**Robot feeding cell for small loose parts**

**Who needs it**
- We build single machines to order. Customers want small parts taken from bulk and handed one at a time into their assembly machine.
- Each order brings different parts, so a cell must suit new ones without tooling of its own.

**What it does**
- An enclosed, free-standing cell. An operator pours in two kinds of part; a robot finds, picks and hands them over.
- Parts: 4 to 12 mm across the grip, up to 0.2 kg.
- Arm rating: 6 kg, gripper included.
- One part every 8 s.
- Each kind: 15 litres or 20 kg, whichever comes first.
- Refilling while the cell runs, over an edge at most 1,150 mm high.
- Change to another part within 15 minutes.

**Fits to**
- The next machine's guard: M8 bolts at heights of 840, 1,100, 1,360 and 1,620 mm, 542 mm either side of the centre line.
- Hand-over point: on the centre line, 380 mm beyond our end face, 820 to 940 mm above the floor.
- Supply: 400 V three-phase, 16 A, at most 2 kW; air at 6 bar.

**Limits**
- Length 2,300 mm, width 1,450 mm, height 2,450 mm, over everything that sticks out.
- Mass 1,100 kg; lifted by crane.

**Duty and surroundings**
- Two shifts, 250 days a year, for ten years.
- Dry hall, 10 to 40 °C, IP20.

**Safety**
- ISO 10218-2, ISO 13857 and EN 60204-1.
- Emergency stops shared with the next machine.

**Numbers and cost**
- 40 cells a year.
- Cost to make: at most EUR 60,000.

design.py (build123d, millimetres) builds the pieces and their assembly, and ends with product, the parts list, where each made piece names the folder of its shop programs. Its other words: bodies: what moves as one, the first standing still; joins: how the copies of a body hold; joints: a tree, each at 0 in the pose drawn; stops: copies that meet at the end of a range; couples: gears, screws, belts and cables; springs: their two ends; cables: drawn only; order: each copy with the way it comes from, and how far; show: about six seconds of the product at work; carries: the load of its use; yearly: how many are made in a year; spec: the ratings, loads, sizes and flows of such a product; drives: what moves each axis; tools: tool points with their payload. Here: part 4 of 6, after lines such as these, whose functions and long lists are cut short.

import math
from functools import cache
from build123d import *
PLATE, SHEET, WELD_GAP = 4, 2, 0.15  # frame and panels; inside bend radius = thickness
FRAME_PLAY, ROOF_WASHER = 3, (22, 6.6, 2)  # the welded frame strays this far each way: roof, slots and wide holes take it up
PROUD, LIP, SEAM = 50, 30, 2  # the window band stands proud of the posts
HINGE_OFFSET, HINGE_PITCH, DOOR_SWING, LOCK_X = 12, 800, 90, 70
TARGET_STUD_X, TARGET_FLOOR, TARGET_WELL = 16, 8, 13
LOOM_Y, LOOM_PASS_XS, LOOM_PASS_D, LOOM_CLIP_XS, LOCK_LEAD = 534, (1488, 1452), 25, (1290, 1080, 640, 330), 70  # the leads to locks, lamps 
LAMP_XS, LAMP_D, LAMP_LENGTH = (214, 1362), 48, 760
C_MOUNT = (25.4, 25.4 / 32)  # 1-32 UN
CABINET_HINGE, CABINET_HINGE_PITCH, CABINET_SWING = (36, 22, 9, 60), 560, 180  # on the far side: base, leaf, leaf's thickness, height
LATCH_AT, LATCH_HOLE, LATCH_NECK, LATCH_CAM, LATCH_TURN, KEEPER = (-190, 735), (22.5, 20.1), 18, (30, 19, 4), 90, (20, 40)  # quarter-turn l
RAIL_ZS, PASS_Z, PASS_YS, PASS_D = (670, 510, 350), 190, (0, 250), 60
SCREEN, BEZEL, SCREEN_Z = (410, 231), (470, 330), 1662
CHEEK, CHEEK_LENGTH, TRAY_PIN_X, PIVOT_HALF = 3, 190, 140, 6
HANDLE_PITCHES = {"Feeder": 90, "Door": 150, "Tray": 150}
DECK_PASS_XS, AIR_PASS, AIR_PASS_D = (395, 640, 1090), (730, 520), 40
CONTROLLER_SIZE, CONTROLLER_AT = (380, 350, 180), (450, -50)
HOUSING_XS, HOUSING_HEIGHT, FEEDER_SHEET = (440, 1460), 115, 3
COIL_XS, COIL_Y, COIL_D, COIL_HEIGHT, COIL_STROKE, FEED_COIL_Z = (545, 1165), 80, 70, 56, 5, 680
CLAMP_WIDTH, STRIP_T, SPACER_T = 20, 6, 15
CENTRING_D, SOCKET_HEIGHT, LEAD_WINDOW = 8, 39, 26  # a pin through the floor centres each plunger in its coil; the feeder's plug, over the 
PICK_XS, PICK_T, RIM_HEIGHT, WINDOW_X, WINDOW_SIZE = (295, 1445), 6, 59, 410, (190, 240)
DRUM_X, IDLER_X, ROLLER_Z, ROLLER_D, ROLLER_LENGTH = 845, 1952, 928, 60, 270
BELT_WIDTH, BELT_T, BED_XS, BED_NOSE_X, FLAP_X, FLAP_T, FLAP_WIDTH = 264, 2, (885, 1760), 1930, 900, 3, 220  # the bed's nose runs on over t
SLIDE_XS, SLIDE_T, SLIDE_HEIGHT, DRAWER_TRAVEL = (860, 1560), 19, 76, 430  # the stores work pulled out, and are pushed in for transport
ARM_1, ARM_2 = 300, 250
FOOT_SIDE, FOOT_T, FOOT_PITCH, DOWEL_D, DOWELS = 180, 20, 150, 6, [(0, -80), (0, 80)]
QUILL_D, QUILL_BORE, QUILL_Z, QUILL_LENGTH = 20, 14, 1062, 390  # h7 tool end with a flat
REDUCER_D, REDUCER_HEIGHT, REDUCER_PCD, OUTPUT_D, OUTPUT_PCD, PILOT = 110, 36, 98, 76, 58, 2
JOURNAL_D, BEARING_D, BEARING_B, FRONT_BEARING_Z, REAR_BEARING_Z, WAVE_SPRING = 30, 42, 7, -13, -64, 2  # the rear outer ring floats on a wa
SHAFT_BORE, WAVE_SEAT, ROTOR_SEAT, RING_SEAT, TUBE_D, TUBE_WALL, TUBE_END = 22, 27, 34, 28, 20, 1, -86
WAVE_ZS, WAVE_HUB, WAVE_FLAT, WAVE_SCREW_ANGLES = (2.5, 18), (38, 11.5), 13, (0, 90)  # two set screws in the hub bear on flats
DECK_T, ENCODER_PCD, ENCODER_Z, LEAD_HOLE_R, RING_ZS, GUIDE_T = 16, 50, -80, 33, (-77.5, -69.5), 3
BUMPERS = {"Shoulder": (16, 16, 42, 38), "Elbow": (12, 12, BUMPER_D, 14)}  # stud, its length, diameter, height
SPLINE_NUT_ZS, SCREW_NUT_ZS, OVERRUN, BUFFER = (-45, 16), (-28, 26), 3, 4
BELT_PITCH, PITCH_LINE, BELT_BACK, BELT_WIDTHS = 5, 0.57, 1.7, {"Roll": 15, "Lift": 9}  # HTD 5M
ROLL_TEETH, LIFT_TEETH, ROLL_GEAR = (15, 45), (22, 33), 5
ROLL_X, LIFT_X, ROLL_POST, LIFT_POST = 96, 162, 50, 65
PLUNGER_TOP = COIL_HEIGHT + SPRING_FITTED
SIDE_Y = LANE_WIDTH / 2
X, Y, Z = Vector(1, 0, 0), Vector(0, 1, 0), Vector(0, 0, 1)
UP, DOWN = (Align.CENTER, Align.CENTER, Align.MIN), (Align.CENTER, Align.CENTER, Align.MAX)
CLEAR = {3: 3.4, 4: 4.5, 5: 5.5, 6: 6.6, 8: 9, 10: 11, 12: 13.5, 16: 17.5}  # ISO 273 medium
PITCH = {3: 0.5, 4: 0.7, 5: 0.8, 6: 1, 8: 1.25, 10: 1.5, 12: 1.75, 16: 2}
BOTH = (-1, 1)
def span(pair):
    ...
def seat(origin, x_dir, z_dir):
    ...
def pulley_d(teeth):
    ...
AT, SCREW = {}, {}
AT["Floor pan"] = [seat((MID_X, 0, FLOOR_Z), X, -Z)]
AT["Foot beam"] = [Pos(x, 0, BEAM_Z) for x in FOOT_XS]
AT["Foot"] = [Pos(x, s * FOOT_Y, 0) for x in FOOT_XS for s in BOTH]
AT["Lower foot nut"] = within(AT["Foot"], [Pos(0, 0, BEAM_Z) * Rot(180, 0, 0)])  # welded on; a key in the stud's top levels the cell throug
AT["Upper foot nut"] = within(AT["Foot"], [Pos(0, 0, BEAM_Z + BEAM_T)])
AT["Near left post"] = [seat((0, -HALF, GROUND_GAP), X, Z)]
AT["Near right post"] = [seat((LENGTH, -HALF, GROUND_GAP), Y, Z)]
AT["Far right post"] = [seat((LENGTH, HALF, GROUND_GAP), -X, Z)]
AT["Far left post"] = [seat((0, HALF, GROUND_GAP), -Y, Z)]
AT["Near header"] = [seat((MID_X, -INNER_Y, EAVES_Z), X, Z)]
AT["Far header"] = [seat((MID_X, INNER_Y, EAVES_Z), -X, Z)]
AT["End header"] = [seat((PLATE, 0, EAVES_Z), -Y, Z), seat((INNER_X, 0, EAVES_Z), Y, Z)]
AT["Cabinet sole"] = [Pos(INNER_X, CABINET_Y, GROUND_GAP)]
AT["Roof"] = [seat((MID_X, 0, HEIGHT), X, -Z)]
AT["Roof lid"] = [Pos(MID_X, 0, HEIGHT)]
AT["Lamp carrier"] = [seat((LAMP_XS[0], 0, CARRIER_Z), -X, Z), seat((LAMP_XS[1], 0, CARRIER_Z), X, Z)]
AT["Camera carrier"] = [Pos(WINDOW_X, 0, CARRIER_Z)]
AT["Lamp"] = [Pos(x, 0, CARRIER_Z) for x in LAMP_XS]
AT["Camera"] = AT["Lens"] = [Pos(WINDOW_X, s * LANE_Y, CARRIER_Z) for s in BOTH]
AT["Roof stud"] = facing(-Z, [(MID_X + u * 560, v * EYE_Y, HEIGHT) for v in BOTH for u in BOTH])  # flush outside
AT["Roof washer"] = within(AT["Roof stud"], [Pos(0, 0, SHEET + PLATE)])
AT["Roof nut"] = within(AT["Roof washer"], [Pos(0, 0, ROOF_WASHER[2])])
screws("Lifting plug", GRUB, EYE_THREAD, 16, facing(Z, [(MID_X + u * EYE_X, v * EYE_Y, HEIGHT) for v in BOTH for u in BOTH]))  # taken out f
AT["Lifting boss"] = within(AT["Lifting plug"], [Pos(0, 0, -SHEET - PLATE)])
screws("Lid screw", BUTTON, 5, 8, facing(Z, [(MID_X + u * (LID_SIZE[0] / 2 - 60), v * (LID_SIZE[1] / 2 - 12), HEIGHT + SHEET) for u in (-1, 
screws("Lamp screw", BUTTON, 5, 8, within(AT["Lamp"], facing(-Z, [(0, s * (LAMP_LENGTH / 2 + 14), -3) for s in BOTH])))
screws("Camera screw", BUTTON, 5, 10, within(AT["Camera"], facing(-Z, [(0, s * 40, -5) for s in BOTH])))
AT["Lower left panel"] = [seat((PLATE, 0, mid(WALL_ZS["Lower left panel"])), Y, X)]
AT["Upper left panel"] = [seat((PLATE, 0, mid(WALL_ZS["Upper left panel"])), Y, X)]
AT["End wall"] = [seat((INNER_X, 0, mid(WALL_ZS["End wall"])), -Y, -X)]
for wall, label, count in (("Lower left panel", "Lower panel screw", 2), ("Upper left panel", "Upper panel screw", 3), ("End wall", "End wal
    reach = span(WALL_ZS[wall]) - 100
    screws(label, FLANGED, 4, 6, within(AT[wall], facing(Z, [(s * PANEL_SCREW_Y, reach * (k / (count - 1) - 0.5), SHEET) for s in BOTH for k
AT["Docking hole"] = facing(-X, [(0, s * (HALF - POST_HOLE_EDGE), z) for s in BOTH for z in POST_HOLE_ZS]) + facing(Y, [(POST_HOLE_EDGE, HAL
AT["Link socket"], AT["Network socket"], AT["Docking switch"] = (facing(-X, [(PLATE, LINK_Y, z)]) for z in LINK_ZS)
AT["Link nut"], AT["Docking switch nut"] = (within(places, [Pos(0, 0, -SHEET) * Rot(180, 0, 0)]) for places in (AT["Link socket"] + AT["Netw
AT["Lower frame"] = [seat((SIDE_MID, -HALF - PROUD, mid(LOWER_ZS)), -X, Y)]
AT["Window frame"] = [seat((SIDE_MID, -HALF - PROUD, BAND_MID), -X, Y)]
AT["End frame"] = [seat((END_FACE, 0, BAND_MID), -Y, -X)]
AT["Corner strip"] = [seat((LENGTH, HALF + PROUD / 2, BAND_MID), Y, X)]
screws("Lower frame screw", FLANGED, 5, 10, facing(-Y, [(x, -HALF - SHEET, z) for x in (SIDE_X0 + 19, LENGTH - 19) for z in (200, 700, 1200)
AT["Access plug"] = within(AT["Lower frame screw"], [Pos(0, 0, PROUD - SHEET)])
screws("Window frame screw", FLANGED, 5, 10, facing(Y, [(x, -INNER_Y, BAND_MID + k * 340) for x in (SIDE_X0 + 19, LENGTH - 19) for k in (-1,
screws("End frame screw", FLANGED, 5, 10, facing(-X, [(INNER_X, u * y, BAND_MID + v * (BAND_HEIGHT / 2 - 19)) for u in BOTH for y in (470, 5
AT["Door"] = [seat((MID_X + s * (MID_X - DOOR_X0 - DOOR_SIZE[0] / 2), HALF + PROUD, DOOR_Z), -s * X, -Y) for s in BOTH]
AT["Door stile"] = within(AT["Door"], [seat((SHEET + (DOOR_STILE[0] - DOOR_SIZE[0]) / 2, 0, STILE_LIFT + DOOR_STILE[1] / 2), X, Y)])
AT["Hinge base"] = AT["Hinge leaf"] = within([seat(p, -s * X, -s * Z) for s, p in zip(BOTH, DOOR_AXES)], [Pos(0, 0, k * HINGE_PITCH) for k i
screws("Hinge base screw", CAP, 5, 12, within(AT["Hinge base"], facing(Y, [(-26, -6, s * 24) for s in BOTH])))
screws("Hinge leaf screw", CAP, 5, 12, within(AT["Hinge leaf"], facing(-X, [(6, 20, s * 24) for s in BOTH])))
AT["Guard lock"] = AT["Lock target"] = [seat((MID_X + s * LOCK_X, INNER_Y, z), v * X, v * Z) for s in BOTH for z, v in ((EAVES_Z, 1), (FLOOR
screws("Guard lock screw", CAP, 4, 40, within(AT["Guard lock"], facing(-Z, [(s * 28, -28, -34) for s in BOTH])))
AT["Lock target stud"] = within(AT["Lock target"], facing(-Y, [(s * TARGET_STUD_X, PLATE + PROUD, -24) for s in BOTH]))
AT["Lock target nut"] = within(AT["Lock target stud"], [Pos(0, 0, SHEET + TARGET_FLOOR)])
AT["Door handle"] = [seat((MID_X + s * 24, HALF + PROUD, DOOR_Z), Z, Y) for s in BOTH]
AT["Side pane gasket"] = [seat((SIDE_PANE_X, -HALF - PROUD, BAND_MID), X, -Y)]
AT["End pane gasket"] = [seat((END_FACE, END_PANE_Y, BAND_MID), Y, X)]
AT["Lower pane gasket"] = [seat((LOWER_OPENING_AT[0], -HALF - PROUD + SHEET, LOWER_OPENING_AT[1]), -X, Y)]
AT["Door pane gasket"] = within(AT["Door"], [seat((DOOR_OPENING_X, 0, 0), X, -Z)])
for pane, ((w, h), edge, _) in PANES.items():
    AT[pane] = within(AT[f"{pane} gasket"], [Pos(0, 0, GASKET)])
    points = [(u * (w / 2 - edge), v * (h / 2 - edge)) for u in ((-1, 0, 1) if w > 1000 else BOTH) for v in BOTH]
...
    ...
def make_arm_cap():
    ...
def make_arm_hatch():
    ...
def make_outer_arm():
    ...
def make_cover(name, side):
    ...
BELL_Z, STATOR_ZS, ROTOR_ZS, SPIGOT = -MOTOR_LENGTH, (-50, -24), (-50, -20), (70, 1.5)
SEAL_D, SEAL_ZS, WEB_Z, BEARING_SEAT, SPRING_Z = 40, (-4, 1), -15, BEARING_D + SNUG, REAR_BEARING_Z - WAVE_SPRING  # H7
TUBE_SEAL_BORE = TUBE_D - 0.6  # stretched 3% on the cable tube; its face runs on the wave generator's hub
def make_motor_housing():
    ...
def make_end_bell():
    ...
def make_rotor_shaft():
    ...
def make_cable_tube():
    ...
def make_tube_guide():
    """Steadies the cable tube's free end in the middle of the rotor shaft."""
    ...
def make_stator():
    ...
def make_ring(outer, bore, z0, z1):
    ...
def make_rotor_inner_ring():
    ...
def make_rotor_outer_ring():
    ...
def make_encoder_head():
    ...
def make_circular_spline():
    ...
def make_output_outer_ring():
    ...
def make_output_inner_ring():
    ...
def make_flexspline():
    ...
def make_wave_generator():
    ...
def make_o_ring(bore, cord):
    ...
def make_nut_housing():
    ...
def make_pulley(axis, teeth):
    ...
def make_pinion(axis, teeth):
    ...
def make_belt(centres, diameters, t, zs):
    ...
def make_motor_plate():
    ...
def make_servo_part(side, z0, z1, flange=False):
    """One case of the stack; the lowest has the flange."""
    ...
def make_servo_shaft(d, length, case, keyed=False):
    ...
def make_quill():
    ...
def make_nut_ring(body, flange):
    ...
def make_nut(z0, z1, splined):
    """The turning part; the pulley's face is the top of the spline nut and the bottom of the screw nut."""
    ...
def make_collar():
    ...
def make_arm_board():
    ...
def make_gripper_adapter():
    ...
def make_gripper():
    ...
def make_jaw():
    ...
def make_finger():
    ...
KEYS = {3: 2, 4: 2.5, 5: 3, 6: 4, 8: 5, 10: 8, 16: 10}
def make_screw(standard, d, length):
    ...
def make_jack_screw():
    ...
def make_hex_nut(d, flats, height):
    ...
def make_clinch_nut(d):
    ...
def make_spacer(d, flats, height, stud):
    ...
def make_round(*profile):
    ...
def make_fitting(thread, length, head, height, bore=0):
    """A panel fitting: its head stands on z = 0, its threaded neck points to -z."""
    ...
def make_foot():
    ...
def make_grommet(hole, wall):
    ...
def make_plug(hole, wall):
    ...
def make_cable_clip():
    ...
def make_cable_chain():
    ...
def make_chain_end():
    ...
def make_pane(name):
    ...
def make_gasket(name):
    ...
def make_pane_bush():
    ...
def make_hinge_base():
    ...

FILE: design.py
def make_hinge_leaf():
    with BuildPart() as part:
        block((0, HINGE_OFFSET), (0, 34), about(80))
        pins(ORIGIN, 18.4, -40, 40)
        ring(18, 8.06, -20, 20)
        block((0, HINGE_OFFSET), (5, 12), about(40))
        bores("Hinge leaf", "Hinge leaf screw", 9.5, 0, above=7)
        clear("Hinge leaf", "Hinge leaf screw")
    return part.part


def make_cabinet_hinge_base():
    length, _, _, height = CABINET_HINGE
    with BuildPart() as part:
        block((-length, -0.5), (-CABINET_HINGE_T, 0), about(height))
        pins(ORIGIN, 10, *about(height), Mode.ADD)
        ring(10.4, 5, -10.05, 10.05, CUT)
        bores("Cabinet hinge base", "Cabinet hinge screw", 9.5, 0, above=7)
        clear("Cabinet hinge base", "Cabinet hinge screw")
    return part.part


def make_cabinet_hinge_leaf():
    _, length, t, height = CABINET_HINGE
    with BuildPart() as part:
        block((0, length), (-t, 0), about(height))
        pins(ORIGIN, 10.4, *about(height))
        ring(10, 5.06, -10, 10)
        block((3, 8), (-t, 0), about(20))
        bores("Cabinet hinge leaf", "Cabinet leaf nut", 12, 0, above=t)
        bores("Cabinet hinge leaf", "Cabinet leaf nut", CLEAR[4], 3)
    return part.part


def make_latch_housing():
    with BuildPart() as part:
        turned((0, 0), (28, 0), (28, 4, 1), (0, 4))
        extrude(latch_plan(0.5), amount=-LATCH_NECK)
        pins(ORIGIN, 12.06, -LATCH_NECK, 0)
        pins(ORIGIN, 18.2, 0, 4)
        with BuildSketch(Plane.XY.offset(-LATCH_NECK)):  # the cam's lug runs here, from stop to stop
            with BuildLine(mode=Mode.PRIVATE):
                track = CenterArc((0, 0), 8, 0, LATCH_TURN)
            SlotArc(track, 2.55)
        extrude(amount=3, mode=CUT)
    return part.part


def make_latch_insert():
    with BuildPart() as part:
        turned((0, -LATCH_NECK), (12, -LATCH_NECK), (12, 0.05), (18, 0.05), (18, 4), (0, 4))
        ring(14, 8, 1, 4, CUT)  # for the double-bit key
        block(about(8), about(8), (-LATCH_NECK - 3.5, -LATCH_NECK))
        tapped("Latch insert", "Latch screw")
    return part.part


def make_latch_cam():
    reach, width, t = LATCH_CAM
    with BuildPart() as part:
        block((-width / 2, reach), about(width), (-LATCH_NECK - t, -LATCH_NECK), 6)
        face = part.faces().sort_by(Axis.Z)[-1]
        chamfer(face.edges(), 4, 1.8, reference=face)  # the ramp that draws the door onto its seal
        block(about(8.05), about(8.05), (-LATCH_NECK - t, -LATCH_NECK), mode=CUT)
        pins([(8, 0)], 2.5, -LATCH_NECK, 2.8 - LATCH_NECK, Mode.ADD)
    return part.part


def make_air_inlet():
    with BuildPart() as part:
        turned((6, -20), (18, -20, 0.5), (18, 0), (26, 0), (26, 44, 1.5), (12, 44), (12, 52), (9, 54), (12, 56), (10, 68), (6, 68))
        with Locations(seat((0, 0, 24), X, Y)):  # the valve's knob
            Cylinder(11, 22, align=UP)
        pins(ORIGIN, 6, -20, 68)
    return part.part


def make_guard_lock():
    with BuildPart() as part:
        block(about(80), (-44, 0), (-34, 0), 3)
        clear("Guard lock", "Guard lock screw")
    return part.part


def make_lock_target():
    with BuildPart() as part:
        block(about(52), (0, PLATE + PROUD - SHEET), (-38, -10))
        bores("Lock target", "Lock target nut", TARGET_WELL, 0, above=PROUD)
        bores("Lock target", "Lock target nut", CLEAR[5], TARGET_FLOOR + 1)
    return part.part


def make_shear_nut():
    with BuildPart() as part:
        turned((5, 0), (11, 0), (11, 1), (7, 5), (5, 5))
    return part.part


def make_handle(pitch, plate=False):
    with BuildPart() as part:
        with BuildSketch(Plane.XZ) as bow:
            Rectangle(pitch + 20, 32, align=(Align.CENTER, Align.MIN))
            Rectangle(pitch - 14, 23, align=(Align.CENTER, Align.MIN), mode=CUT)
            fillet(bow.vertices().filter_by(lambda v: v.Y > 1), 5)
        extrude(amount=7, both=True)
        if plate:
            block(about(pitch + 30), about(44), (0, 2), 4)
        pins([(s * pitch / 2, 0) for s in BOTH], CLEAR[5], 0, 20)
        pins([(s * pitch / 2, 0) for s in BOTH], 9.5, 20, 32)
    return part.part


def make_lamp():
    with BuildPart() as part:
        block(about(30), about(LAMP_LENGTH + 52), (-3, 0), 4)
        with Locations(seat((0, 0, -LAMP_D / 2 - 1), X, Y)):
            Cylinder(LAMP_D / 2, LAMP_LENGTH)
        clear("Lamp", "Lamp screw")
    return part.part


def make_camera():
    with BuildPart() as part:
        block(about(44), about(100), (-5, 0), 4)
        block(about(44), about(44), (-62, -5), 4)
        pins(ORIGIN, C_MOUNT[0], -62, -57)
        clear("Camera", "Camera screw")
    return part.part


def make_panel_pc():
    with BuildPart() as part:
        block(about(BEZEL[0]), about(BEZEL[1]), (0, 9), 6)
        block(about(BEZEL[0] - 42), about(BEZEL[1] - 42), (-60, 0), 6)
        block(about(SCREEN[0]), (8 - SCREEN[1] / 2, 8 + SCREEN[1] / 2), (7, 9), mode=CUT)
        tapped("Panel PC", "Panel PC screw", past=1)
    return part.part


def make_screen():
    with BuildPart() as part:
        block(about(SCREEN[0]), (8 - SCREEN[1] / 2, 8 + SCREEN[1] / 2), (7, 9))
    return part.part


def make_pivot_base():
    with BuildPart() as part:
        turned((0, 0), (36, 0), (36, PIVOT_HALF), (6, PIVOT_HALF), (6, PIVOT_HALF + 3), (9, PIVOT_HALF + 3), (9, PIVOT_HALF + 5), (0, PIVOT_HALF + 5))
        with BuildSketch(Plane.XY.offset(PIVOT_HALF - 3)):
            with BuildLine(mode=Mode.PRIVATE):
                track = CenterArc((0, 0), 14, -PIVOT_SLOT / 2, PIVOT_SLOT)
            SlotArc(track, 4.05)
        extrude(amount=3, mode=CUT)
        tapped("Pivot base", "Pivot base screw", past=1)
    return part.part


def make_pivot_disc():
    with BuildPart() as part:
        turned((6.06, PIVOT_HALF), (36, PIVOT_HALF), (36, 2 * PIVOT_HALF), (9.2, 2 * PIVOT_HALF), (9.2, PIVOT_HALF + 3), (6.06, PIVOT_HALF + 3))
        pins([(14, 0)], 4, PIVOT_HALF - 2.8, PIVOT_HALF, Mode.ADD)
        tapped("Pivot disc", "Pivot disc screw", past=1)
    return part.part


def make_din_rail():  # EN 60715, 35 x 7.5
    with BuildPart() as part:
        with BuildSketch(Plane.YZ):
            Polygon((0, 0), (13.5, 0), (13.5, 6.5), (17.5, 6.5), (17.5, 7.5), (12.5, 7.5), (12.5, 1), (0, 1), align=None)
            mirror(about=Plane.YZ)
        extrude(amount=300, both=True)
        clear("DIN rail", "DIN rail screw")
    return part.part


def make_rail_device(name):
    _, _, width, height, depth, *_ = GEAR[name]
    with BuildPart() as part:
        block(about(width), about(height), (5, 0.7 * depth))
        block(about(width), about(min(height, max(45, height - 40))), (5, depth))
        block(about(width), about(35), (6.5, 7.5), mode=CUT)
        block(about(width), about(34.2), (5, 6.5), mode=CUT)
    return part.part


def make_controller():
    w, b, h = CONTROLLER_SIZE
    with BuildPart() as part:
        block(about(w), about(b), (0, h), 4)
        block(about(w + 52), about(b - 50), (0, 3), 6)
        with Locations(seat((0, -b / 2, h / 2), X, Y)), GridLocations(14, 0, 22, 1):  # air inlet
            Box(6, 120, 4, align=UP, mode=CUT)
        clear("Controller", "Controller screw")
    return part.part


def make_air_block(name, width, height, depth, bowl):
    with BuildPart() as part:
        block(about(150), about(30), (0, 3), 4)
        block(about(width), about(height), (3, depth), 4)
        if bowl:
            with Locations(seat((0, 0, depth / 2 + 2), X, Y)):
                Cylinder(20, height + 2 * bowl)
        clear(name, "Air screw")
    return part.part


def make_voice_coil(name, row):
    with BuildPart() as part:
        turned((0, 0), (COIL_D, 0), (COIL_D, COIL_HEIGHT, 2), (15, COIL_HEIGHT), (15, 44), (53, 44), (53, 12), (0, 12))
        pins(ORIGIN, CENTRING_D, 0, 12)
        tapped(name, row)
    return part.part


def make_coil_plunger():
    top = PLUNGER_TOP
    with BuildPart() as part:
        turned((0, 12 + COIL_STROKE), (52, 12 + COIL_STROKE), (52, 44 - COIL_STROKE), (14, 44 - COIL_STROKE), (14, top, 0.5), (6, top), (6, top - 13), (0, top - 13))
        pins(ORIGIN, CENTRING_D, 12, 44 - 2 * COIL_STROKE)
    return part.part


def make_backlight():
    with BuildPart() as part:
        block(*map(about, WINDOW_SIZE), (0, 12), 4)
        tapped("Backlight", "Backlight screw")
    return part.part


def make_level_sensor():
    with BuildPart() as part:
        block(about(20), about(34), (0, 12), 2)
        clear("Level sensor", "Level sensor screw")
    return part.part


def make_drum_axle():
    half = ROLLER_LENGTH / 2
    end = [(46, half - 20.05), (17, half - 20.05), (17, half + 1), (36, half + 1), (36, SIDE_Y - SHEET), (0, SIDE_Y - SHEET)]
    with BuildPart() as part:
        turned(*end, *[(d, -z) for d, z in end[::-1]])
        tapped("Drum axle", "Drum screw")
    return part.part


def make_drum_shell():
    half = ROLLER_LENGTH / 2
    end = [(ROLLER_D, half), (17.06, half), (17.06, half - 20), (52, half - 20)]
    with BuildPart() as part:
        turned(*end, *[(d, -z) for d, z in end[::-1]])
    return part.part


def make_slide_rail():
    length = span(SLIDE_XS)
    with BuildPart() as part:
        block((0, length), about(SLIDE_HEIGHT), (4, SLIDE_T))
        block((0, length), about(56.2), (4, SLIDE_T - 2.5), mode=CUT)
        block((5, length - 5), about(64.1), (6.95, 11.05), mode=CUT)
        pins([(x, 0) for x in RUNNER_HOLES], 14, 4, SLIDE_T)
        tapped("Slide rail", "Slide screw")
    return part.part


def make_slide_runner():
    length = span(SLIDE_XS)
    with BuildPart() as part:
        block((0, length), about(56), (0, 13))
        block((5 + DRAWER_TRAVEL, length - 5), about(64), (7, 11))  # the balls in their cage
        block((0, length), about(50), (2.5, 13), mode=CUT)
        clear("Slide runner", "Runner screw")
    return part.part


def make_earth_lug():
    with BuildPart() as part:
        ring(12, 5.3, 0, 1)
        block((4, 10), about(5), (0, 1))
        block((9, 19), about(5.5), (0, 5.5), 1)
    return part.part


def make_bumper(name):
    thread, stud, d, height = BUMPERS[name]
    with BuildPart() as part:
        turned((0, -stud), (thread, -stud, 0.6), (thread, 0), (d, 0), (d, height, 0.5), (0, height))
        hexagon(KEYS[16], height - 8, height, CUT)
    return part.part


def make_tray_stop():
    with BuildPart() as part:
        ring(10, 5, 0, 20)
    return part.part


def make_battery():
    with BuildPart() as part:
        block(about(54), about(24), (0, 18), 3)
        tapped("Battery", "Battery screw")
    return part.part

def copies(name, piece):
    return [place * piece for place in AT[name]]


def screwed(name):
    return copies(name, make_screw(*SCREW[name]))


if __name__ == "__main__":
    assembly = Compound(children=[
        # Cabin
        *copies("Floor pan", make_floor_pan()),  # Floor pan
        *copies("Foot beam", make_foot_beam()),  # Foot beam
        *copies("Cabinet sole", make_cabinet_sole()),  # Cabinet sole
        *copies("Near left post", make_post("Near left post")),  # Near left post
        *copies("Near right post", make_post("Near right post")),  # Near right post
        *copies("Far right post", make_post("Far right post")),  # Far right post
        *copies("Far left post", make_post("Far left post")),  # Far left post
        *copies("Near header", make_header("Near header")),  # Near header
        *copies("Far header", make_header("Far header")),  # Far header
        *copies("End header", make_header("End header")),  # End header
        *copies("Lifting boss", make_lifting_boss()),  # Lifting boss
        *copies("Roof", make_roof()),  # Roof
        *copies("Roof lid", make_roof_lid()),  # Roof lid
        *copies("Lower frame", make_lower_frame()),  # Lower frame
        *copies("Cabinet", make_cabinet()),  # Cabinet
        *copies("Cabinet door", make_cabinet_door()),  # Cabinet door
        *copies("Lamp carrier", make_carrier("Lamp carrier")),  # Lamp carrier
        *copies("Camera carrier", make_carrier("Camera carrier")),  # Camera carrier
        *copies("Lower left panel", make_wall("Lower left panel")),  # Lower left panel
        *copies("Upper left panel", make_wall("Upper left panel")),  # Upper left panel
        *copies("End wall", make_wall("End wall")),  # End wall
        *copies("Window frame", make_window_frame()),  # Window frame
        *copies("End frame", make_end_frame()),  # End frame
        *copies("Corner strip", make_corner_strip()),  # Corner strip
        *copies("Door", make_door()),  # Door
        *copies("Door stile", make_door_stile()),  # Door stile
        *copies("Latch keeper", make_latch_keeper()),  # Latch keeper
        *copies("Riser duct", make_riser_duct()),  # Riser duct
        *copies("Sill duct", make_sill_duct()),  # Sill duct
        *copies("Console", make_console()),  # Console
        *copies("Near cheek", make_cheek("Near cheek", -1)),  # Near cheek
        *copies("Far cheek", make_cheek("Far cheek", 1)),  # Far cheek
        *copies("Tray", make_tray()),  # Tray
        *copies("Mounting plate", make_mounting_plate()),  # Mounting plate
        *copies("Foot", make_foot()),  # Foot
        *copies("Lower foot nut", make_hex_nut(16, 24, 13)),  # Lower foot nut
        *copies("Upper foot nut", make_hex_nut(16, 24, 14.8)),  # Upper foot nut
        *copies("Side pane", make_pane("Side pane")),  # Side pane
        *copies("Side pane gasket", make_gasket("Side pane")),  # Side pane gasket
        *copies("Side pane bush", make_pane_bush()),  # Side pane bush
        *copies("End pane", make_pane("End pane")),  # End pane
        *copies("End pane gasket", make_gasket("End pane")),  # End pane gasket
        *copies("End pane bush", make_pane_bush()),  # End pane bush
        *copies("Lower pane", make_pane("Lower pane")),  # Lower pane
        *copies("Lower pane gasket", make_gasket("Lower pane")),  # Lower pane gasket
        *copies("Lower pane bush", make_pane_bush()),  # Lower pane bush
        *copies("Door pane", make_pane("Door pane")),  # Door pane
        *copies("Door pane gasket", make_gasket("Door pane")),  # Door pane gasket
        *copies("Door pane bush", make_pane_bush()),  # Door pane bush
        *copies("Lower pane stud", make_round((5, 0), (5, 20, 0.6))),  # Lower pane stud
        *copies("Lower pane nut", make_hex_nut(5, 8, 4.7)),  # Lower pane nut
        *copies("Roof stud", make_round((6, 0), (6, 16, 0.6))),  # Roof stud
        *copies("Roof washer", make_ring(ROOF_WASHER[0], ROOF_WASHER[1], 0, ROOF_WASHER[2])),  # Roof washer
        *copies("Roof nut", make_hex_nut(6, 10, 5.2)),  # Roof nut
        *copies("Hinge base", make_hinge_base()),  # Hinge base
        *copies("Hinge leaf", make_hinge_leaf()),  # Hinge leaf
        *copies("Guard lock", make_guard_lock()),  # Guard lock
        *copies("Lock target", make_lock_target()),  # Lock target
        *copies("Lock target stud", make_round((5, 0), (5, 16, 0.6))),  # Lock target stud
        *copies("Lock target nut", make_shear_nut()),  # Lock target nut
        *copies("Door handle", make_handle(HANDLE_PITCHES["Door"])),  # Door handle
        *copies("Tray handle", make_handle(HANDLE_PITCHES["Tray"])),  # Tray handle
        *copies("Feeder handle", make_handle(HANDLE_PITCHES["Feeder"], True)),  # Feeder handle
        *copies("Lamp", make_lamp()),  # Lamp
        *copies("Camera", make_camera()),  # Camera
        *copies("Lens", make_round((34, -112), (40, -108), (40, -72), (29, -68), (29, -62), (C_MOUNT[0], -62), (C_MOUNT[0], -58))),  # Lens
        *copies("Panel PC", make_panel_pc()),  # Panel PC
        *copies("Screen", make_screen()),  # Screen
        *copies("Button", make_fitting(22, 40, 29, 4)),  # Button
        *copies("Stop collar", make_ring(76, 22.3, 0, 2)),  # Stop collar
        *copies("Stop button", make_round((22, -48), (22, 2), (30, 2), (30, 26), (40, 28), (40, 44, 3))),  # Stop button
        *copies("Button nut", make_hex_nut(22, 28, 6)),  # Button nut
        *copies("Main switch nut", make_hex_nut(22, 28, 6)),  # Main switch nut
        *copies("Pivot base", make_pivot_base()),  # Pivot base
        *copies("Pivot disc", make_pivot_disc()),  # Pivot disc
        *copies("Tray stop", make_tray_stop()),  # Tray stop
        *copies("Access plug", make_plug(SMALL_PASS_D, SHEET)),  # Access plug
        *copies("Housing plug", make_plug(SMALL_PASS_D, FEEDER_SHEET)),  # Housing plug
        *copies("Cable clip", make_cable_clip()),  # Cable clip
        *copies("Loom grommet", make_grommet(LOOM_PASS_D, PLATE)),  # Loom grommet
        *copies("Camera grommet", make_grommet(SMALL_PASS_D, SHEET)),  # Camera grommet
        *copies("Wall grommet", make_grommet(AIR_PASS_D, PLATE)),  # Wall grommet
        *copies("Grommet", make_grommet(PASS_D, PLATE)),  # Grommet
        *copies("Console grommet", make_grommet(PASS_D, SHEET)),  # Console grommet
        *copies("Housing grommet", make_grommet(SMALL_PASS_D, FEEDER_SHEET)),  # Housing grommet
        *copies("Shaker grommet", make_grommet(SMALL_PASS_D, FEEDER_SHEET)),  # Shaker grommet
        # Switch cabinet
        *copies("Mounting spacer", make_spacer(5, 10, 12, 8)),  # Mounting spacer
        *copies("Cabinet seal", make_cabinet_seal()),  # Cabinet seal
        *copies("Cabinet hinge base", make_cabinet_hinge_base()),  # Cabinet hinge base
        *copies("Cabinet hinge leaf", make_cabinet_hinge_leaf()),  # Cabinet hinge leaf
        *copies("Cabinet leaf stud", make_round((4, 0), (4, 10, 0.5))),  # Cabinet leaf stud
        *copies("Cabinet leaf nut", make_hex_nut(4, 7, 3.2)),  # Cabinet leaf nut
        *copies("Latch housing", make_latch_housing()),  # Latch housing
        *copies("Latch insert", make_latch_insert()),  # Latch insert
        *copies("Latch cam", make_latch_cam()),  # Latch cam
        *copies("Latch nut", make_hex_nut(22, 27, 5)),  # Latch nut
        *copies("DIN rail", make_din_rail()),  # DIN rail
        *copies("Earth lug", make_earth_lug()),  # Earth lug
        *copies("Bond lug", make_earth_lug()),  # Bond lug
        *copies("Bond stud", make_round((5, 0), (5, 12, 0.6))),  # Bond stud
        *copies("Bond nut", make_hex_nut(5, 8, 4.7)),  # Bond nut
        *copies("Main breaker", make_rail_device("Main breaker")),  # Main breaker
        *copies("Branch breaker", make_rail_device("Branch breaker")),  # Branch breaker
        *copies("Contactor", make_rail_device("Contactor")),  # Contactor
        *copies("Power supply", make_rail_device("Power supply")),  # Power supply
        *copies("Drive breaker", make_rail_device("Drive breaker")),  # Drive breaker
        *copies("Drive supply", make_rail_device("Drive supply")),  # Drive supply
        *copies("Safety PLC", make_rail_device("Safety PLC")),  # Safety PLC
        *copies("Vision PC", make_rail_device("Vision PC")),  # Vision PC
        *copies("Network switch", make_rail_device("Network switch")),  # Network switch
        *copies("Belt driver", make_rail_device("Belt driver")),  # Belt driver
        *copies("Terminals", make_rail_device("Terminals")),  # Terminals
        *copies("Earth terminal", make_rail_device("Earth terminal")),  # Earth terminal
        *copies("Main switch", make_round((22, -50), (22, 0), (64, 0), (64, 10), (40, 12), (36, 34, 2))),  # Main switch
        *copies("Mains gland", make_fitting(25, 10, 32, 28, 13)),  # Mains gland
        *copies("Gland nut", make_hex_nut(25, 30, 6)),  # Gland nut
        *copies("Socket nut", make_hex_nut(25, 30, 6)),  # Socket nut
        *copies("Link socket", make_fitting(25, 20, 30, 45)),  # Link socket
        *copies("Network socket", make_fitting(25, 20, 30, 30)),  # Network socket
        *copies("Link nut", make_hex_nut(25, 30, 6)),  # Link nut
        *copies("Docking switch", make_fitting(18, 50, 24, PLATE)),  # Docking switch
        *copies("Docking switch nut", make_hex_nut(18, 24, 4)),  # Docking switch nut
        # Stand
        *copies("Base plate", make_base_plate()),  # Base plate
        *copies("Stand rib", make_stand_rib()),  # Stand rib
        *copies("Cable tray", make_cable_tray()),  # Cable tray
        *copies("Deck", make_deck()),  # Deck
        *copies("Pedestal foot", make_pedestal_foot()),  # Pedestal foot
        *copies("Pedestal tube", make_pedestal_tube()),  # Pedestal tube
        *copies("Pedestal tie", make_pedestal_tie()),  # Pedestal tie
        *copies("Pedestal top", make_pedestal_top()),  # Pedestal top
        *copies("Near stand wall", make_stand_wall("Near stand wall", -1)),  # Near stand wall
        *copies("Far stand wall", make_stand_wall("Far stand wall", 1)),  # Far stand wall
        *copies("Cage", make_cage()),  # Cage
        *copies("Controller", make_controller()),  # Controller
        *copies("Air unit", make_air_block("Air unit", 96, 60, 56, 45)),  # Air unit
        *copies("Air inlet", make_air_inlet()),  # Air inlet
        *copies("Air inlet nut", make_hex_nut(18, 24, 4)),  # Air inlet nut
        *copies("Gripper valve", make_air_block("Gripper valve", 96, 22, 40, 0)),  # Gripper valve
        # Feeders
        *copies("Feeder housing", make_feeder_housing()),  # Feeder housing
        *copies("Shaker frame", make_shaker_frame()),  # Shaker frame
        *copies("Rim", make_rim()),  # Rim
        *copies("Rim divider", make_rim_divider()),  # Rim divider
        *copies("Feeder socket", make_fitting(15.2, 11, 20, 20)),  # Feeder socket
        *copies("Feeder socket nut", make_hex_nut(15.2, 19, 4)),  # Feeder socket nut
        *copies("Pick plate", make_pick_plate()),  # Pick plate
        *copies("Feeder foot", make_feeder_foot()),  # Feeder foot
        *copies("Carriage", make_carriage()),  # Carriage
        *copies("Bulkhead", make_bulkhead()),  # Bulkhead
        *copies("Coil bracket", make_coil_bracket()),  # Coil bracket
        *copies("Shake leaf", make_leaf("Shake")),  # Shake leaf
        *copies("Feed leaf", make_leaf("Feed")),  # Feed leaf
        *copies("Leaf strip", make_clamp_bar((-STRIP_T, 0), 5)),  # Leaf strip
        *copies("Leaf spacer", make_clamp_bar((0, SPACER_T), CLEAR[5])),  # Leaf spacer
        *copies("Shaker spring", make_shaker_spring()),  # Shaker spring
        *copies("Feeder board", make_feeder_board()),  # Feeder board
        *copies("Bulkhead grommet", make_grommet(SMALL_PASS_D, FEEDER_SHEET)),  # Bulkhead grommet
        *copies("Voice coil", make_voice_coil("Voice coil", "Coil screw")),  # Voice coil
        *copies("Coil plunger", make_coil_plunger()),  # Coil plunger
        *copies("Feed coil", make_voice_coil("Feed coil", "Feed coil screw")),  # Feed coil
        *copies("Feed plunger", make_coil_plunger()),  # Feed plunger
        *copies("Board spacer", make_spacer(3, 5.5, 10, 5)),  # Board spacer
        *copies("Backlight", make_backlight()),  # Backlight
        # Stores
        *copies("Near trough side", make_trough_side("Near trough side", -1)),  # Near trough side
        *copies("Far trough side", make_trough_side("Far trough side", 1)),  # Far trough side
        *copies("Trough end", make_trough_end()),  # Trough end
        *copies("Trough back", make_trough_back()),  # Trough back
        *copies("Belt bed", make_belt_bed()),  # Belt bed
        *copies("Belt guard", make_belt_guard()),  # Belt guard
        *copies("Drawer flag", make_drawer_flag()),  # Drawer flag
        *copies("Skirt", make_skirt()),  # Skirt
        *copies("Flap bar", make_flap_bar()),  # Flap bar
        *copies("Flap strip", make_flap_strip()),  # Flap strip
        *copies("Take-up plate", make_take_up_plate()),  # Take-up plate
        *copies("Jack block", make_jack_block()),  # Jack block
        *copies("Jack screw", make_jack_screw()),  # Jack screw
        *copies("Chain arm", make_chain_arm()),  # Chain arm
        *copies("Cable chain", make_cable_chain()),  # Cable chain
        *copies("Chain end", make_chain_end()),  # Chain end
        *copies("Store rail", make_store_rail()),  # Store rail
        *copies("Upright", make_upright()),  # Upright
        *copies("Store cover", make_store_cover()),  # Store cover
        *copies("Flap", make_flap()),  # Flap
        *copies("Idler tube", make_idler_tube()),  # Idler tube
        *copies("Idler cap", make_idler_cap()),  # Idler cap
        *copies("Idler axle", make_idler_axle()),  # Idler axle
        *copies("Idler inner ring", make_ring(17.1, 12, 0, 8)),  # Idler inner ring
        *copies("Idler outer ring", make_ring(28, 17.3, 0, 8)),  # Idler outer ring
        *copies("Drum axle", make_drum_axle()),  # Drum axle
        *copies("Drum shell", make_drum_shell()),  # Drum shell
        *copies("Store belt", make_belt(IDLER_X - DRUM_X, (ROLLER_D, ROLLER_D), BELT_T, about(BELT_WIDTH))),  # Store belt
        *copies("Slide rail", make_slide_rail()),  # Slide rail
        *copies("Slide runner", make_slide_runner()),  # Slide runner
        *copies("Level sensor", make_level_sensor()),  # Level sensor
        *copies("Drawer sensor", make_round((12, -18), (12, 0), (18, 0), (18, 4), (11, 4), (11, 24))),  # Drawer sensor
        # Arm
        *copies("Base", make_base()),  # Base
        *copies("Inner arm", make_inner_arm()),  # Inner arm
        *copies("Outer arm", make_outer_arm()),  # Outer arm
        *copies("Connector plate", make_connector_plate()),  # Connector plate
        *copies("Arm cap", make_arm_cap()),  # Arm cap
        *copies("Arm hatch", make_arm_hatch()),  # Arm hatch
        *copies("Front cover", make_cover("Front cover", 1)),  # Front cover
        *copies("Rear cover", make_cover("Rear cover", -1)),  # Rear cover
        *copies("Motor housing", make_motor_housing()),  # Motor housing
        *copies("End bell", make_end_bell()),  # End bell
        *copies("Nut housing", make_nut_housing()),  # Nut housing
        *copies("Gripper adapter", make_gripper_adapter()),  # Gripper adapter
        *copies("Finger", make_finger()),  # Finger
        *copies("Rotor shaft", make_rotor_shaft()),  # Rotor shaft
        *copies("Cable tube", make_cable_tube()),  # Cable tube
        *copies("Tube guide", make_tube_guide()),  # Tube guide
        *copies("Spline pulley", make_pulley("Roll", ROLL_TEETH[1])),  # Spline pulley
        *copies("Screw pulley", make_pulley("Lift", LIFT_TEETH[1])),  # Screw pulley
        *copies("Roll pinion", make_pinion("Roll", ROLL_TEETH[0])),  # Roll pinion
        *copies("Lift pinion", make_pinion("Lift", LIFT_TEETH[0])),  # Lift pinion
        *copies("Motor plate", make_motor_plate()),  # Motor plate
        *copies("Arm board", make_arm_board()),  # Arm board
        *copies("Base washer", make_ring(16, 8.4, 0, 1.6)),  # Base washer
        *copies("Base dowel", make_round((DOWEL_D, 0, 0.6), (DOWEL_D, 20, 0.6))),  # Base dowel
        *copies("Power socket", make_fitting(25, 20, 30, 45)),  # Power socket
        *copies("Signal socket", make_fitting(25, 20, 30, 45)),  # Signal socket
        *copies("Base air port", make_fitting(10, 16, 13, 12, 4)),  # Base air port
        *copies("Arm air port", make_fitting(10, 16, 13, 12, 4)),  # Arm air port
        *copies("Brake button", make_fitting(10, 20, 13, 9)),  # Brake button
        *copies("Arm lamp", make_fitting(10, 20, 14, 16)),  # Arm lamp
        *copies("Base port nut", make_hex_nut(10, 13, 3)),  # Base port nut
        *copies("Arm port nut", make_hex_nut(10, 13, 3)),  # Arm port nut
        *copies("Battery", make_battery()),  # Battery
        *copies("Arm earth lug", make_earth_lug()),  # Arm earth lug
        *copies("Stator", make_stator()),  # Stator
        *copies("Rotor", make_ring(47, ROTOR_SEAT, *ROTOR_ZS)),  # Rotor
        *copies("Rotor inner ring", make_rotor_inner_ring()),  # Rotor inner ring
        *copies("Rotor outer ring", make_rotor_outer_ring()),  # Rotor outer ring
        *copies("Wave spring", make_ring(BEARING_D - 0.4, BEARING_D - 5.5, SPRING_Z, REAR_BEARING_Z)),  # Wave spring
        *copies("Shaft seal", make_ring(SEAL_D, JOURNAL_D, *SEAL_ZS)),  # Shaft seal
        *copies("Encoder ring", make_ring(40, RING_SEAT, *RING_ZS)),  # Encoder ring
        *copies("Encoder head", make_encoder_head()),  # Encoder head
        *copies("Reducer O-ring", make_o_ring(78, 1.5)),  # Reducer O-ring
        *copies("Shoulder circular spline", make_circular_spline()),  # Shoulder circular spline
        *copies("Shoulder bearing outer ring", make_output_outer_ring()),  # Shoulder bearing outer ring
        *copies("Shoulder bearing inner ring", make_output_inner_ring()),  # Shoulder bearing inner ring
        *copies("Shoulder flexspline", make_flexspline()),  # Shoulder flexspline
        *copies("Shoulder wave generator", make_wave_generator()),  # Shoulder wave generator
        *copies("Shoulder tube seal", make_ring(28, TUBE_SEAL_BORE, WAVE_ZS[1], 23)),  # Shoulder tube seal
        *copies("Shoulder output seal", make_ring(84, OUTPUT_D - 1.2, 25, 30)),  # Shoulder output seal
        *copies("Elbow circular spline", make_circular_spline()),  # Elbow circular spline
        *copies("Elbow bearing outer ring", make_output_outer_ring()),  # Elbow bearing outer ring
        *copies("Elbow bearing inner ring", make_output_inner_ring()),  # Elbow bearing inner ring
        *copies("Elbow flexspline", make_flexspline()),  # Elbow flexspline
        *copies("Elbow wave generator", make_wave_generator()),  # Elbow wave generator
        *copies("Elbow tube seal", make_ring(28, TUBE_SEAL_BORE, WAVE_ZS[1], 23)),  # Elbow tube seal
        *copies("Elbow output seal", make_ring(84, OUTPUT_D - 1.2, 25, 30)),  # Elbow output seal
        *copies("Shoulder bumper", make_bumper("Shoulder")),  # Shoulder bumper
        *copies("Elbow bumper", make_bumper("Elbow")),  # Elbow bumper
        *copies("Quill", make_quill()),  # Quill
        *copies("Screw nut ring", make_nut_ring(21, 6)),  # Screw nut ring
        *copies("Screw nut", make_nut(*SCREW_NUT_ZS, False)),  # Screw nut
        *copies("Spline nut ring", make_nut_ring(25, 7)),  # Spline nut ring
        *copies("Spline nut", make_nut(*SPLINE_NUT_ZS, True)),  # Spline nut
        *copies("Quill collar", make_collar()),  # Quill collar
        *copies("Quill buffer", make_ring(COLLAR_D - 2, QUILL_D, 0, BUFFER)),  # Quill buffer
        *copies("Roll gearhead", make_servo_part(42, 0, 48, True)),  # Roll gearhead
        *copies("Roll motor", make_servo_part(40, 48, 105)),  # Roll motor
        *copies("Roll brake", make_servo_part(39, 105, 133)),  # Roll brake
        *copies("Roll encoder", make_servo_part(38, 133, 151)),  # Roll encoder
        *copies("Roll shaft", make_servo_shaft(SERVO_SHAFT["Roll"], 32, 48, True)),  # Roll shaft
        *copies("Lift motor", make_servo_part(40, 0, 62, True)),  # Lift motor
        *copies("Lift brake", make_servo_part(39, 62, 92)),  # Lift brake
        *copies("Lift encoder", make_servo_part(38, 92, 110)),  # Lift encoder
        *copies("Lift shaft", make_servo_shaft(SERVO_SHAFT["Lift"], 25, 62)),  # Lift shaft
        *copies("Roll belt", make_belt(ARM_2 - ROLL_X, [pulley_d(n) for n in ROLL_TEETH], BELT_BACK, (0, BELT_WIDTHS["Roll"]))),  # Roll belt
        *copies("Lift belt", make_belt(ARM_2 - LIFT_X, [pulley_d(n) for n in LIFT_TEETH], BELT_BACK, (0, BELT_WIDTHS["Lift"]))),  # Lift belt
        *copies("Roll post", make_spacer(4, 8, ROLL_POST, 8)),  # Roll post
        *copies("Lift post", make_spacer(4, 8, LIFT_POST, 8)),  # Lift post
        *copies("Arm board post", make_spacer(4, 8, LIFT_POST, 8)),  # Arm board post
        *copies("Front cover insert", make_ring(4, 3, -6, 0)),  # Front cover insert
        *copies("Rear cover insert", make_ring(4, 3, -6, 0)),  # Rear cover insert
        *copies("Gripper", make_gripper()),  # Gripper
        *copies("Jaw", make_jaw()),  # Jaw
        # Self-clinching nuts
        *copies("Lid nut", make_clinch_nut(5)),  # Lid nut
        *copies("Lamp nut", make_clinch_nut(5)),  # Lamp nut
        *copies("Camera nut", make_clinch_nut(5)),  # Camera nut
        *copies("Lower frame nut", make_clinch_nut(5)),  # Lower frame nut
        *copies("Window frame nut", make_clinch_nut(5)),  # Window frame nut
        *copies("End frame nut", make_clinch_nut(5)),  # End frame nut
        *copies("Side pane nut", make_clinch_nut(5)),  # Side pane nut
        *copies("End pane nut", make_clinch_nut(5)),  # End pane nut
        *copies("Door pane nut", make_clinch_nut(5)),  # Door pane nut
        *copies("Hinge base nut", make_clinch_nut(5)),  # Hinge base nut
        *copies("Bulkhead nut", make_clinch_nut(5)),  # Bulkhead nut
        *copies("Door handle nut", make_clinch_nut(5)),  # Door handle nut
        *copies("Console nut", make_clinch_nut(5)),  # Console nut
        *copies("Cheek nut", make_clinch_nut(5)),  # Cheek nut
        *copies("Tray handle nut", make_clinch_nut(5)),  # Tray handle nut
        *copies("Cabinet nut", make_clinch_nut(5)),  # Cabinet nut
        *copies("Cabinet hinge nut", make_clinch_nut(5)),  # Cabinet hinge nut
        *copies("DIN rail nut", make_clinch_nut(5)),  # DIN rail nut
        *copies("Earth nut", make_clinch_nut(5)),  # Earth nut
        *copies("Base plate nut", make_clinch_nut(6)),  # Base plate nut
        *copies("Deck nut", make_clinch_nut(6)),  # Deck nut
        *copies("Upright foot nut", make_clinch_nut(6)),  # Upright foot nut
        *copies("Feeder handle nut", make_clinch_nut(5)),  # Feeder handle nut
        *copies("Rim nut", make_clinch_nut(4)),  # Rim nut
        *copies("Runner nut", make_clinch_nut(5)),  # Runner nut
        *copies("Guard nut", make_clinch_nut(4)),  # Guard nut
        *copies("Flap nut", make_clinch_nut(5)),  # Flap nut
        *copies("Level sensor nut", make_clinch_nut(3)),  # Level sensor nut
        *copies("Spacer nut", make_clinch_nut(5)),  # Spacer nut
        *copies("Feeder foot nut", make_clinch_nut(6)),  # Feeder foot nut
        *copies("Bracket nut", make_clinch_nut(6)),  # Bracket nut
        # Screws
        *screwed("Lifting plug"),  # Lifting plug
        *screwed("Lid screw"),  # Lid screw
        *screwed("Lamp screw"),  # Lamp screw
        *screwed("Camera screw"),  # Camera screw
        *screwed("Lower panel screw"),  # Lower panel screw
        *screwed("Upper panel screw"),  # Upper panel screw
        *screwed("End wall screw"),  # End wall screw
        *screwed("Lower frame screw"),  # Lower frame screw
        *screwed("Window frame screw"),  # Window frame screw
        *screwed("End frame screw"),  # End frame screw
        *screwed("Hinge base screw"),  # Hinge base screw
        *screwed("Hinge leaf screw"),  # Hinge leaf screw
        *screwed("Guard lock screw"),  # Guard lock screw
        *screwed("Cable way screw"),  # Cable way screw
        *screwed("Side pane screw"),  # Side pane screw
        *screwed("End pane screw"),  # End pane screw
        *screwed("Door pane screw"),  # Door pane screw
        *screwed("Console screw"),  # Console screw
        *screwed("Panel PC screw"),  # Panel PC screw
        *screwed("Pivot base screw"),  # Pivot base screw
        *screwed("Pivot disc screw"),  # Pivot disc screw
        *screwed("Cheek screw"),  # Cheek screw
        *screwed("Tray stop screw"),  # Tray stop screw
        *screwed("Cabinet screw"),  # Cabinet screw
        *screwed("Cabinet hinge screw"),  # Cabinet hinge screw
        *screwed("Latch screw"),  # Latch screw
        *screwed("Mounting screw"),  # Mounting screw
        *screwed("DIN rail screw"),  # DIN rail screw
        *screwed("Earth screw"),  # Earth screw
        *screwed("Base plate screw"),  # Base plate screw
        *screwed("Deck screw"),  # Deck screw
        *screwed("Cage screw"),  # Cage screw
        *screwed("Controller screw"),  # Controller screw
        *screwed("Air screw"),  # Air screw
        *screwed("Pedestal screw"),  # Pedestal screw
        *screwed("Tie screw"),  # Tie screw
        *screwed("Feeder foot screw"),  # Feeder foot screw
        *screwed("Bracket screw"),  # Bracket screw
        *screwed("Feed coil screw"),  # Feed coil screw
        *screwed("Feed plunger screw"),  # Feed plunger screw
        *screwed("Long leaf screw"),  # Long leaf screw
        *screwed("Short leaf screw"),  # Short leaf screw
        *screwed("Coil screw"),  # Coil screw
        *screwed("Plunger screw"),  # Plunger screw
        *screwed("Bulkhead screw"),  # Bulkhead screw
        *screwed("Feeder board screw"),  # Feeder board screw
        *screwed("Backlight screw"),  # Backlight screw
        *screwed("Rim screw"),  # Rim screw
        *screwed("Feeder handle screw"),  # Feeder handle screw
        *screwed("Door handle screw"),  # Door handle screw
        *screwed("Tray handle screw"),  # Tray handle screw
        *screwed("Flap screw"),  # Flap screw
        *screwed("Level sensor screw"),  # Level sensor screw
        *screwed("Drum screw"),  # Drum screw
        *screwed("Take-up screw"),  # Take-up screw
        *screwed("Guard screw"),  # Guard screw
        *screwed("Chain end screw"),  # Chain end screw
        *screwed("Runner screw"),  # Runner screw
        *screwed("Slide screw"),  # Slide screw
        *screwed("Upright screw"),  # Upright screw
        *screwed("Upright foot screw"),  # Upright foot screw
        *screwed("Store cover screw"),  # Store cover screw
        *screwed("Base screw"),  # Base screw
        *screwed("Connector plate screw"),  # Connector plate screw
        *screwed("Battery screw"),  # Battery screw
        *screwed("Arm earth screw"),  # Arm earth screw
        *screwed("Reducer screw"),  # Reducer screw
        *screwed("Output screw"),  # Output screw
        *screwed("End bell screw"),  # End bell screw
        *screwed("Encoder screw"),  # Encoder screw
        *screwed("Wave set screw"),  # Wave set screw
        *screwed("Arm cap screw"),  # Arm cap screw
        *screwed("Arm hatch screw"),  # Arm hatch screw
        *screwed("Stop screw"),  # Stop screw
        *screwed("Spline ring screw"),  # Spline ring screw
        *screwed("Screw ring screw"),  # Screw ring screw
        *screwed("Nut housing screw"),  # Nut housing screw
        *screwed("Spline pulley screw"),  # Spline pulley screw
        *screwed("Screw pulley screw"),  # Screw pulley screw
        *screwed("Roll plate screw"),  # Roll plate screw
        *screwed("Roll motor screw"),  # Roll motor screw
        *screwed("Lift plate screw"),  # Lift plate screw
        *screwed("Lift motor screw"),  # Lift motor screw
        *screwed("Roll set screw"),  # Roll set screw
        *screwed("Lift set screw"),  # Lift set screw
        *screwed("Arm board screw"),  # Arm board screw
        *screwed("Front cover screw"),  # Front cover screw
        *screwed("Rear cover screw"),  # Rear cover screw
        *screwed("Adapter set screw"),  # Adapter set screw
        *screwed("Gripper screw"),  # Gripper screw
        *screwed("Finger screw"),  # Finger screw
    ])


# ---------------------------------------------------------------- product: pieces
S235, DC01, DX51D, C45, SPRING_STEEL = "mild steel S235", "steel DC01", "galvanised steel DX51D", "steel C45", "spring steel"
S304, S303, S301, ACETAL, NBR, PA12, FR4 = "stainless steel 304", "stainless steel 303", "stainless spring steel 301", "acetal (POM)", "rubber NBR", "PA12", "FR4"
AL6061, AL5052, A356 = "aluminium 6061-T6", "aluminium 5052-H32", "aluminium A356"
WHITE, DARK, GREY, ARM_PAINT = "white paint", "#2b2b2e paint", "#8d9496 paint", "#ececee paint"
INOX, ALU, ZINC, BLACK, RUBBER, EARTH = "stainless steel", "aluminium", "zinc steel", "black plastic", "black rubber", "#9fb81f plastic"
SHOULDER_RATIO, ELBOW_RATIO = 80, 50
REDUCER = {joint: f"hollow strain wave reducer size 25, {ratio}:1, with crossed-roller output bearing" for joint, ratio in (("Shoulder", SHOULDER_RATIO), ("Elbow", ELBOW_RATIO))}
BALL_SCREW, BALL_SPLINE = "ball screw spline shaft 20 x 20 with rotary ball screw nut", "rotary ball spline nut 20 with support bearing"
LIFT_SERVO = "servo motor 200 V 100 W, 0.32 N m, 40 mm flange, with 24 V 0.6 N m brake and two-channel absolute encoder"
ROLL_SERVO = f"servo motor 200 V 100 W, 0.32 N m, with planetary gearbox {ROLL_GEAR}:1, keyed shaft, 24 V 0.35 N m brake and two-channel absolute encoder"
FRAMELESS = "frameless servo motor 76 mm, 200 V 400 W, 1.27 N m: wound stator and magnet rotor"
GRIPPER = "parallel gripper with double-acting pneumatic cylinder, 7 mm a jaw, 30 N at 6 bar"
DRUM = "drum motor 60 x 270, brushless 24 V 40 W, geared 120:1"
VOICE_COIL = "voice coil actuator without bearings, 0.5 mm air gap, 8 mm centring bore, 16 ohm, 40 N/A, 16 W, stroke 10 mm"
SLIDE = "heavy-duty ball slide 76 x 700, travel 430, with lock-in and lock-out"
HINGE, PIVOT = "door hinge 80 mm, die-cast, with 90 degree stop", "rotary torque hinge 5.5 N m with stop"
PANEL_PC = "touch panel PC 18.5 inch, 24 V 45 W"
STOP = "emergency stop button 22 mm, two normally closed contacts, with yellow collar"
CABINET_HINGE_NAME, LATCH = "enclosure hinge 60 mm, die-cast, opens 180 degrees", "quarter-turn lock M22 with double-bit insert"
CHAIN = "cable chain 27 x 15, bend radius 28, 330 long, with end brackets"
PLUG = "blanking plug for a 16 mm hole"


def made(name, material, finish):
    return {"folder": name.lower().replace(" ", "_").replace("-", "_"), "material": material, "finish": finish}


def bought(what, finish=None, grams=None, **more):
    return {"bought": what, **({"finish": finish, "grams": grams} if finish else {}), **more}


def male(d, z0, z1, pitch=None):
    return {"male": True, "d": d, "pitch": pitch or PITCH[d], "from": [0, 0, z0], "to": [0, 0, z1]}


def female(d, z0, z1, pitch=None):
    return {**male(d, z0, z1, pitch), "male": False}


def spacer_threads(d, height, stud):
    return [male(d, 0, -stud), female(d, height, height - min(height - 2, 10))]


def threads_of(piece, row, grip, past=1):
    """The tapped holes of a bought part that take its share of a row of screws, through so much grip."""
    _, d, length = SCREW[row]
    home = AT[piece][0]
    own = AT[row][: len(AT[row]) // (len(MODULES) if piece.startswith("Shoulder") else len(AT[piece]))]
    ends = lambda p, depth: [round(v, 3) for v in (home.inverse() * p * Pos(0, 0, -depth)).position]
    return [{"male": False, "d": d, "pitch": PITCH[d], "from": ends(p, grip), "to": ends(p, length + past)} for p in own]


PIECES = {
    # Cabin
    "Floor pan": made("Floor pan", S235, WHITE),
    "Foot beam": made("Foot beam", S235, WHITE),
    "Cabinet sole": made("Cabinet sole", S235, WHITE),
    "Near left post": made("Near left post", S235, WHITE),
    "Near right post": made("Near right post", S235, WHITE),
    "Far right post": made("Far right post", S235, WHITE),
    "Far left post": made("Far left post", S235, WHITE),
    "Near header": made("Near header", S235, WHITE),
    "Far header": made("Far header", S235, WHITE),
    "End header": made("End header", S235, WHITE),
    "Lifting boss": made("Lifting boss", S235, WHITE),
    "Roof": made("Roof", DC01, WHITE),
    "Roof lid": made("Roof lid", DC01, WHITE),
    "Lower frame": made("Lower frame", DC01, WHITE),
    "Cabinet": made("Cabinet", DC01, WHITE),
    "Cabinet door": made("Cabinet door", DC01, WHITE),
    "Lamp carrier": made("Lamp carrier", DC01, WHITE),
    "Camera carrier": made("Camera carrier", DC01, WHITE),
    "Lower left panel": made("Lower left panel", DC01, WHITE),
    "Upper left panel": made("Upper left panel", DC01, WHITE),
    "End wall": made("End wall", DC01, WHITE),
    "Window frame": made("Window frame", DC01, DARK),
    "End frame": made("End frame", DC01, DARK),
    "Corner strip": made("Corner strip", DC01, DARK),
    "Door": made("Door", DC01, DARK),
    "Door stile": made("Door stile", S235, DARK),
    "Latch keeper": made("Latch keeper", DC01, WHITE),
    "Riser duct": made("Riser duct", DC01, WHITE),
    "Sill duct": made("Sill duct", DC01, WHITE),
    "Console": made("Console", DC01, DARK),
    "Near cheek": made("Near cheek", S304, INOX),
    "Far cheek": made("Far cheek", S304, INOX),
    "Tray": made("Tray", S304, INOX),
    "Mounting plate": made("Mounting plate", DX51D, ZINC),
    "Foot": bought("levelling foot M16 x 70 with hexagon socket 8 in the stud, swivel pad 80", ZINC, 450, threads=[male(16, 90, 20)]),
    "Lower foot nut": bought("hexagon weld nut DIN 929 M16", "steel", 28, material=S235, threads=[female(16, 0, 13)]),
    "Upper foot nut": bought("ISO4032 M16"),
    "Side pane": bought("toughened safety glass 6 mm, drilled, side pane", "clear", 14800, material="glass"),
    "Side pane gasket": bought("self-adhesive EPDM foam glazing tape 1.5 mm, side pane", RUBBER, 30, material="foam"),
    "Side pane bush": bought("nylon shoulder bush 5.3 x 8 x 7, flange 22 x 2", BLACK, 1, material="PA6"),
    "End pane": bought("toughened safety glass 6 mm, drilled, end pane", "clear", 7100, material="glass"),
    "End pane gasket": bought("self-adhesive EPDM foam glazing tape 1.5 mm, end pane", RUBBER, 30, material="foam"),
    "End pane bush": bought("nylon shoulder bush 5.3 x 8 x 7, flange 22 x 2", BLACK, 1, material="PA6"),
    "Lower pane": bought("toughened safety glass 6 mm, drilled, lower pane", "clear", 23600, material="glass"),
    "Lower pane gasket": bought("self-adhesive EPDM foam glazing tape 1.5 mm, lower pane", RUBBER, 30, material="foam"),
    "Lower pane bush": bought("nylon shoulder bush 5.3 x 8 x 7, flange 22 x 2", BLACK, 1, material="PA6"),
    "Door pane": bought("toughened safety glass 6 mm, drilled, door pane", "clear", 15700, material="glass"),
    "Door pane gasket": bought("self-adhesive EPDM foam glazing tape 1.5 mm, door pane", RUBBER, 30, material="foam"),
    "Door pane bush": bought("nylon shoulder bush 5.3 x 8 x 7, flange 22 x 2", BLACK, 1, material="PA6"),
    "Lower pane stud": bought("STUD M5x20"),
    "Lower pane nut": bought("ISO4032 M5"),
    "Roof stud": bought("STUD M6x16"),
    "Roof washer": bought("large washer DIN 440, 6.6 x 22 x 2", ZINC, 5),
    "Roof nut": bought("ISO4032 M6"),
    "Hinge base": bought(HINGE, BLACK, 190),
    "Hinge leaf": bought(HINGE, BLACK, 150),
    "Guard lock": bought("magnetic guard lock 24 V 500 N with RFID, two safe outputs, 50 N permanent catch", BLACK, 400),
    "Lock target": bought("coded counter plate for guard lock", BLACK, 250),
    "Lock target stud": bought("STUD M5x16"),
    "Lock target nut": bought("shear nut M5, its hexagon broken off", INOX, 2, threads=[female(5, 0, 5)]),
    "Door handle": bought("bow handle 150 mm, polyamide", BLACK, 40),
    "Tray handle": bought("bow handle 150 mm, polyamide", BLACK, 40),
    "Feeder handle": bought("bow handle 90 mm on a base plate, aluminium", "aluminium", 90),
    "Lamp": bought("LED tube lamp 24 V 18 W, 760 mm", "white plastic", 900),
    "Camera": bought("machine vision camera 5 megapixels, PoE 4 W, C-mount", BLACK, 220, threads=[female(C_MOUNT[0], -62, -57, C_MOUNT[1])]),
    "Lens": bought("C-mount lens 35 mm", BLACK, 110, threads=[male(C_MOUNT[0], -62, -58, C_MOUNT[1])]),
    "Panel PC": bought(PANEL_PC, "#3a3a3e plastic", 5500, threads=threads_of("Panel PC", "Panel PC screw", SHEET)),
    "Screen": bought(PANEL_PC, "#0b3a5a plastic", 600),
    "Button": bought("illuminated push button 22 mm 24 V", "#48484c plastic", 35, threads=[male(22, 0, -14, 1)]),
    "Stop collar": bought(STOP, "#f2b400 plastic", 8),
    "Stop button": bought(STOP, "#c0181e plastic", 70, threads=[male(22, 0, -14, 1)]),
    "Button nut": bought("ring nut M22 x 1", BLACK, 3, threads=[female(22, 0, 6, 1)]),
    "Main switch nut": bought("ring nut M22 x 1", BLACK, 3, threads=[female(22, 0, 6, 1)]),

    "Pivot base": bought(PIVOT, INOX, 45, threads=threads_of("Pivot base", "Pivot base screw", CHEEK)),
    "Pivot disc": bought(PIVOT, INOX, 40, threads=threads_of("Pivot disc", "Pivot disc screw", SHEET, 0)),
    "Tray stop": bought("round spacer 10 x 20, tapped M5", INOX, 9, threads=[female(5, 0, 20)]),
    "Access plug": bought(PLUG, "white plastic", 1, material="PE"),
    "Housing plug": bought(PLUG, "light grey plastic", 1, material="PE"),
    "Cable clip": bought("self-adhesive cable clip 22 x 14", BLACK, 3, material="PA6"),
    "Loom grommet": bought("rubber grommet 25 x 4", RUBBER, 3, material="rubber EPDM"),
    "Camera grommet": bought("rubber grommet 16 x 2", RUBBER, 2, material="rubber EPDM"),
    "Wall grommet": bought("rubber grommet 40 x 4", RUBBER, 5, material="rubber EPDM"),
    "Grommet": bought("rubber grommet 60 x 4", RUBBER, 8, material="rubber EPDM"),
    "Console grommet": bought("rubber grommet 60 x 2", RUBBER, 8, material="rubber EPDM"),
    "Housing grommet": bought("rubber grommet 16 x 3", RUBBER, 2, material="rubber EPDM"),
    "Shaker grommet": bought("rubber grommet 16 x 3", RUBBER, 2, material="rubber EPDM"),
    # Switch cabinet
    "Mounting spacer": bought("hex spacer M5 x 12", ZINC, 6, threads=spacer_threads(5, 12, 8)),
    "Cabinet seal": bought("self-adhesive EPDM foam angle seal 12 x 22, legs 4 and 1.5 thick", RUBBER, 45, material="foam"),
    "Cabinet hinge base": bought(CABINET_HINGE_NAME, BLACK, 110),
    "Cabinet hinge leaf": bought(CABINET_HINGE_NAME, BLACK, 60),
